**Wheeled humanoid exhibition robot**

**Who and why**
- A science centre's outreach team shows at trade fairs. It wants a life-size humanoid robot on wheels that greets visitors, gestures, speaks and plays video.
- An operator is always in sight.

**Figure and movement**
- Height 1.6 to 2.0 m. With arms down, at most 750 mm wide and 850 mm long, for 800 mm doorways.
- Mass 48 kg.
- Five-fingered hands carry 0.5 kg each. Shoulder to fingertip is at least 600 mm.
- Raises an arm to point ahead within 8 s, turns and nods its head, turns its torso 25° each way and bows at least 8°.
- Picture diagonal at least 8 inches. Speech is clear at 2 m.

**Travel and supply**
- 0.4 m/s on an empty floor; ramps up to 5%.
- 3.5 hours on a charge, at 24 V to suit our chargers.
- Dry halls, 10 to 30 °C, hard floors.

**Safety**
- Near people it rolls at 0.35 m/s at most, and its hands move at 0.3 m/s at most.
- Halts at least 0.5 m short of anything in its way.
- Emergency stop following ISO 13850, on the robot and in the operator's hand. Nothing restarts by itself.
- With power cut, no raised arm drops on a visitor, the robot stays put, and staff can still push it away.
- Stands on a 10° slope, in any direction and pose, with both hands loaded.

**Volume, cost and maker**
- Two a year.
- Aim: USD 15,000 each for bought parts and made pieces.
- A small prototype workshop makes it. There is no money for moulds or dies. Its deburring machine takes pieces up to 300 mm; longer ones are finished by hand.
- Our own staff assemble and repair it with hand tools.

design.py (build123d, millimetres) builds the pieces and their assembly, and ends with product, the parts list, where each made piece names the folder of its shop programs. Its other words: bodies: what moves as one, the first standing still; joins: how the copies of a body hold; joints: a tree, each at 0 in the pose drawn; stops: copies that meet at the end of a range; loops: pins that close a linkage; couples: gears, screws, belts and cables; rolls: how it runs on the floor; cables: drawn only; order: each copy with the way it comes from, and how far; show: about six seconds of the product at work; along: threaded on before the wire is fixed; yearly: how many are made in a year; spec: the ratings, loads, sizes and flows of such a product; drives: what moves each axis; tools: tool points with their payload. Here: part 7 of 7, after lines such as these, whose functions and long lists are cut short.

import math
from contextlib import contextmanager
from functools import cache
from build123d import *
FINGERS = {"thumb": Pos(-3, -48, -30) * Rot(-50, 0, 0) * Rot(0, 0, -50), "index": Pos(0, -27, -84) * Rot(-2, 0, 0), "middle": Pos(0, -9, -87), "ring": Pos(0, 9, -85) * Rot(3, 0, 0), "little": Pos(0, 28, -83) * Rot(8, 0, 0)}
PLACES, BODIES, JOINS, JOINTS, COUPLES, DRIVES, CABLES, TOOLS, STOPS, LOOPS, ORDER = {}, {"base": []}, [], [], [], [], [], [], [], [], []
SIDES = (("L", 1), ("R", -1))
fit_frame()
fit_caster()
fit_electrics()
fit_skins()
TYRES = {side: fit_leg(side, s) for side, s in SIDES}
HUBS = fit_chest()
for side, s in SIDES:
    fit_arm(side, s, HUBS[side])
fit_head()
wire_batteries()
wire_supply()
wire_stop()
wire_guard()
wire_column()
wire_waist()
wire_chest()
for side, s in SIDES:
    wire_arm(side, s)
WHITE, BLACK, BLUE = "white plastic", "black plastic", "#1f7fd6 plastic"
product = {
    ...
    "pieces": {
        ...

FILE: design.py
        "Palm L": {"folder": "palm_l", "material": "PA12", "finish": WHITE},
        "Tendon guide L": {"folder": "tendon_guide_l", "material": "PA12", "finish": WHITE},
        "Pulley": {"folder": "pulley", "material": "PA12", "finish": WHITE},
        "Knuckle": {"folder": "knuckle", "material": "PA12", "finish": WHITE},
        "Finger middle": {"folder": "finger_middle", "material": "PA12", "finish": WHITE},
        "Finger pin": {"folder": "finger_pin", "material": "brass C360", "finish": "brass"},
        "Finger tip": {"folder": "finger_tip", "material": "PA12", "finish": WHITE},
        "Finger root": {"folder": "finger_root", "material": "PA12", "finish": WHITE},
        "Hand plug": {"bought": "bus junction for five servo leads, with a keyed three-pole socket, 6 V 5 A", "finish": "#20303f plastic", "material": "PA6", "grams": 4},
        "Hand cover L": {"folder": "hand_cover_l", "material": "PA12", "finish": WHITE},
        "Elbow axle": {"folder": "elbow_axle", "material": "aluminium 6061-T6", "finish": "aluminium"},
        "Elbow gear": {"folder": "elbow_gear", "material": "PA12", "finish": WHITE},
        "Elbow cap": {"folder": "elbow_cap", "material": "PA12", "finish": BLUE},
        "Screw M4x10": {"bought": "ISO7380 M4x10"},
        "Upper arm R": {"folder": "upper_arm_r", "material": "PA12", "finish": WHITE},
        "Upper arm cover R": {"folder": "upper_arm_cover_r", "material": "PA12", "finish": WHITE},
        "Palm R": {"folder": "palm_r", "material": "PA12", "finish": WHITE},
        "Tendon guide R": {"folder": "tendon_guide_r", "material": "PA12", "finish": WHITE},
        "Hand cover R": {"folder": "hand_cover_r", "material": "PA12", "finish": WHITE},
        "Head arm": {"folder": "head_arm", "material": "PETG", "finish": BLACK},
        "Head frame": {"folder": "head_frame", "material": "PA12", "finish": BLACK},
        "Camera": {"bought": "USB camera module 5 V 0.5 W, M12 lens", "finish": BLACK, "material": "ABS", "grams": 12},
        "Mask": {"folder": "mask", "material": "PA12", "finish": WHITE},
        "Skull": {"folder": "skull", "material": "PA12", "finish": BLACK},
        "Service plug": {"bought": "keyed three-pole plug with shrouded sockets, 6 V 3 A", "finish": BLACK, "material": "PA6", "grams": 2},
    },
    "bodies": BODIES,
    "joins": JOINS,
    # Each range is that of the joint alone. The controller also keeps the hands off the body; a closing thumb stops on the palm.
    "joints": JOINTS,
    "stops": STOPS,
    "loops": LOOPS,
    "couples": COUPLES,
    # Rated: what the servo holds for hours; peak: its stored torque limit; speed: under the rated load. The controller keeps the hands under 0.25 m/s.
    # The worm servos' limit keeps the nylon teeth at 18 N m, which three of them share; that of the finger servos lets them hold a grip without stalling.
    "drives": DRIVES,
    "tools": TOOLS,
    "order": ORDER,
    "rolls": {"along": [0, -1, 0], "wheels": [["wheel L", TYRES["L"]], ["wheel R", TYRES["R"]], ["caster wheel", "Caster wheel-1"]]},

    # Supply rails:
    # 24 V, 30 A: four 6 V 12 Ah batteries in series, with a 30 A fuse between the two in each leg -> isolator -> fuse block.
    #   The charging socket has its own 7.5 A fuse on the batteries' side of the isolator.
    # 24 V drives, 25 A fuse, 50 A contactor: its coil (3 A fuse) runs through the guard's relay, the tilt switch, the radio receiver's relay and the stop button; each drops all drives.
    #   It holds itself through its auxiliary contact, so that after a stop only the reset button brings the power back.
    #   -> motor driver, limited to 2 x 10 A -> the two wheel motors (4 A rated, 9.6 A at peak) on 1.5 mm2 cores; encoder and brake share a six-core cable; a serial lead to the guard.
    #   -> two converters, 6 V 25 A each -> through the waist -> one servo board a side, with a resettable fuse for each of its nine channels:
    #      swing and lift (2.8 A each at their limits), twist and elbow (3.2 A; all four take 2.4 A for hours, on fuses that hold 3 A and trip at 5), wrist (0.7 A, 1 A), the five fingers on one lead to the hand's junction (3.3 A, 4 A);
    #      the left board adds waist and bow, the right one neck turn, nod and the service lead (1 A). A diode on each board keeps USB power out of the servos' rail.
    #      Each board senses its 6 V rail. The servos wake limp, and are started from the positions that they report.
    #      The six joint potentiometers go to the boards; one that disagrees with its servo's count, or reads zero through a broken lead, stops that drive.
    # 24 V guard, on the coil's 3 A fuse (0.13 A), which a stop leaves on -> its 5 V 1 A -> a four-core lead each to lidar (0.2 A), two range sensors (0.08 A each) and sonar (0.02 A); USB to the computer.
    #   It passes the computer's commands to the motor driver: 0.3 m/s at most with anything within 1.5 m of the outline, 0.15 m/s backward, and a halt 0.6 m short of an obstacle or at a drop in the floor.
    #   Its relay opens if the wheels run on toward something within 0.4 m, if they are held back with over 100 N, or if a sensor or its own program falls silent.
    # 24 V logic, 7.5 A fuse -> 12 V 6 A converter, which a stop leaves on -> a two-core lead each to computer (1.7 A), amplifier (2 A, four loudspeakers), screen (0.5 A) and USB hub (0.5 A).
    # The hub's 5 V feeds the two cameras and both boards. A coaxial lead joins the computer to its antenna in the pelvis.
    "cables": CABLES,
    "show": [
        {"move": {"roll": 300, "neck turn": -35, "waist": -15, "swing R": 22, "lift R": 15, "lift L": 20}, "seconds": 2.5},
        {"move": {"swing R": 44, "lift R": 25, "elbow R": 10, "twist R": 25, "wrist R": 50, "neck nod": 12, "swing L": 20, "elbow L": -35, "bow crank": 12}, "seconds": 2.5},
        {"move": {"swing R": 22, "lift R": 15, "twist R": -25, "wrist R": -30, "twist L": 25, "wrist L": 55, "neck turn": 35, "neck nod": -10, "waist": 8, "bow crank": -4,
                  **{f"{name} {side}1": 45 for name in FINGERS for side, _ in SIDES}}, "seconds": 2.5},
        {"move": {**{drive["joint"]: 0 for drive in DRIVES if "wheel" not in drive["joint"]}}, "seconds": 2.5},
    ],
    "spec": {"grams": 48000, "volts": 24, "run_hours": 3.5},
}
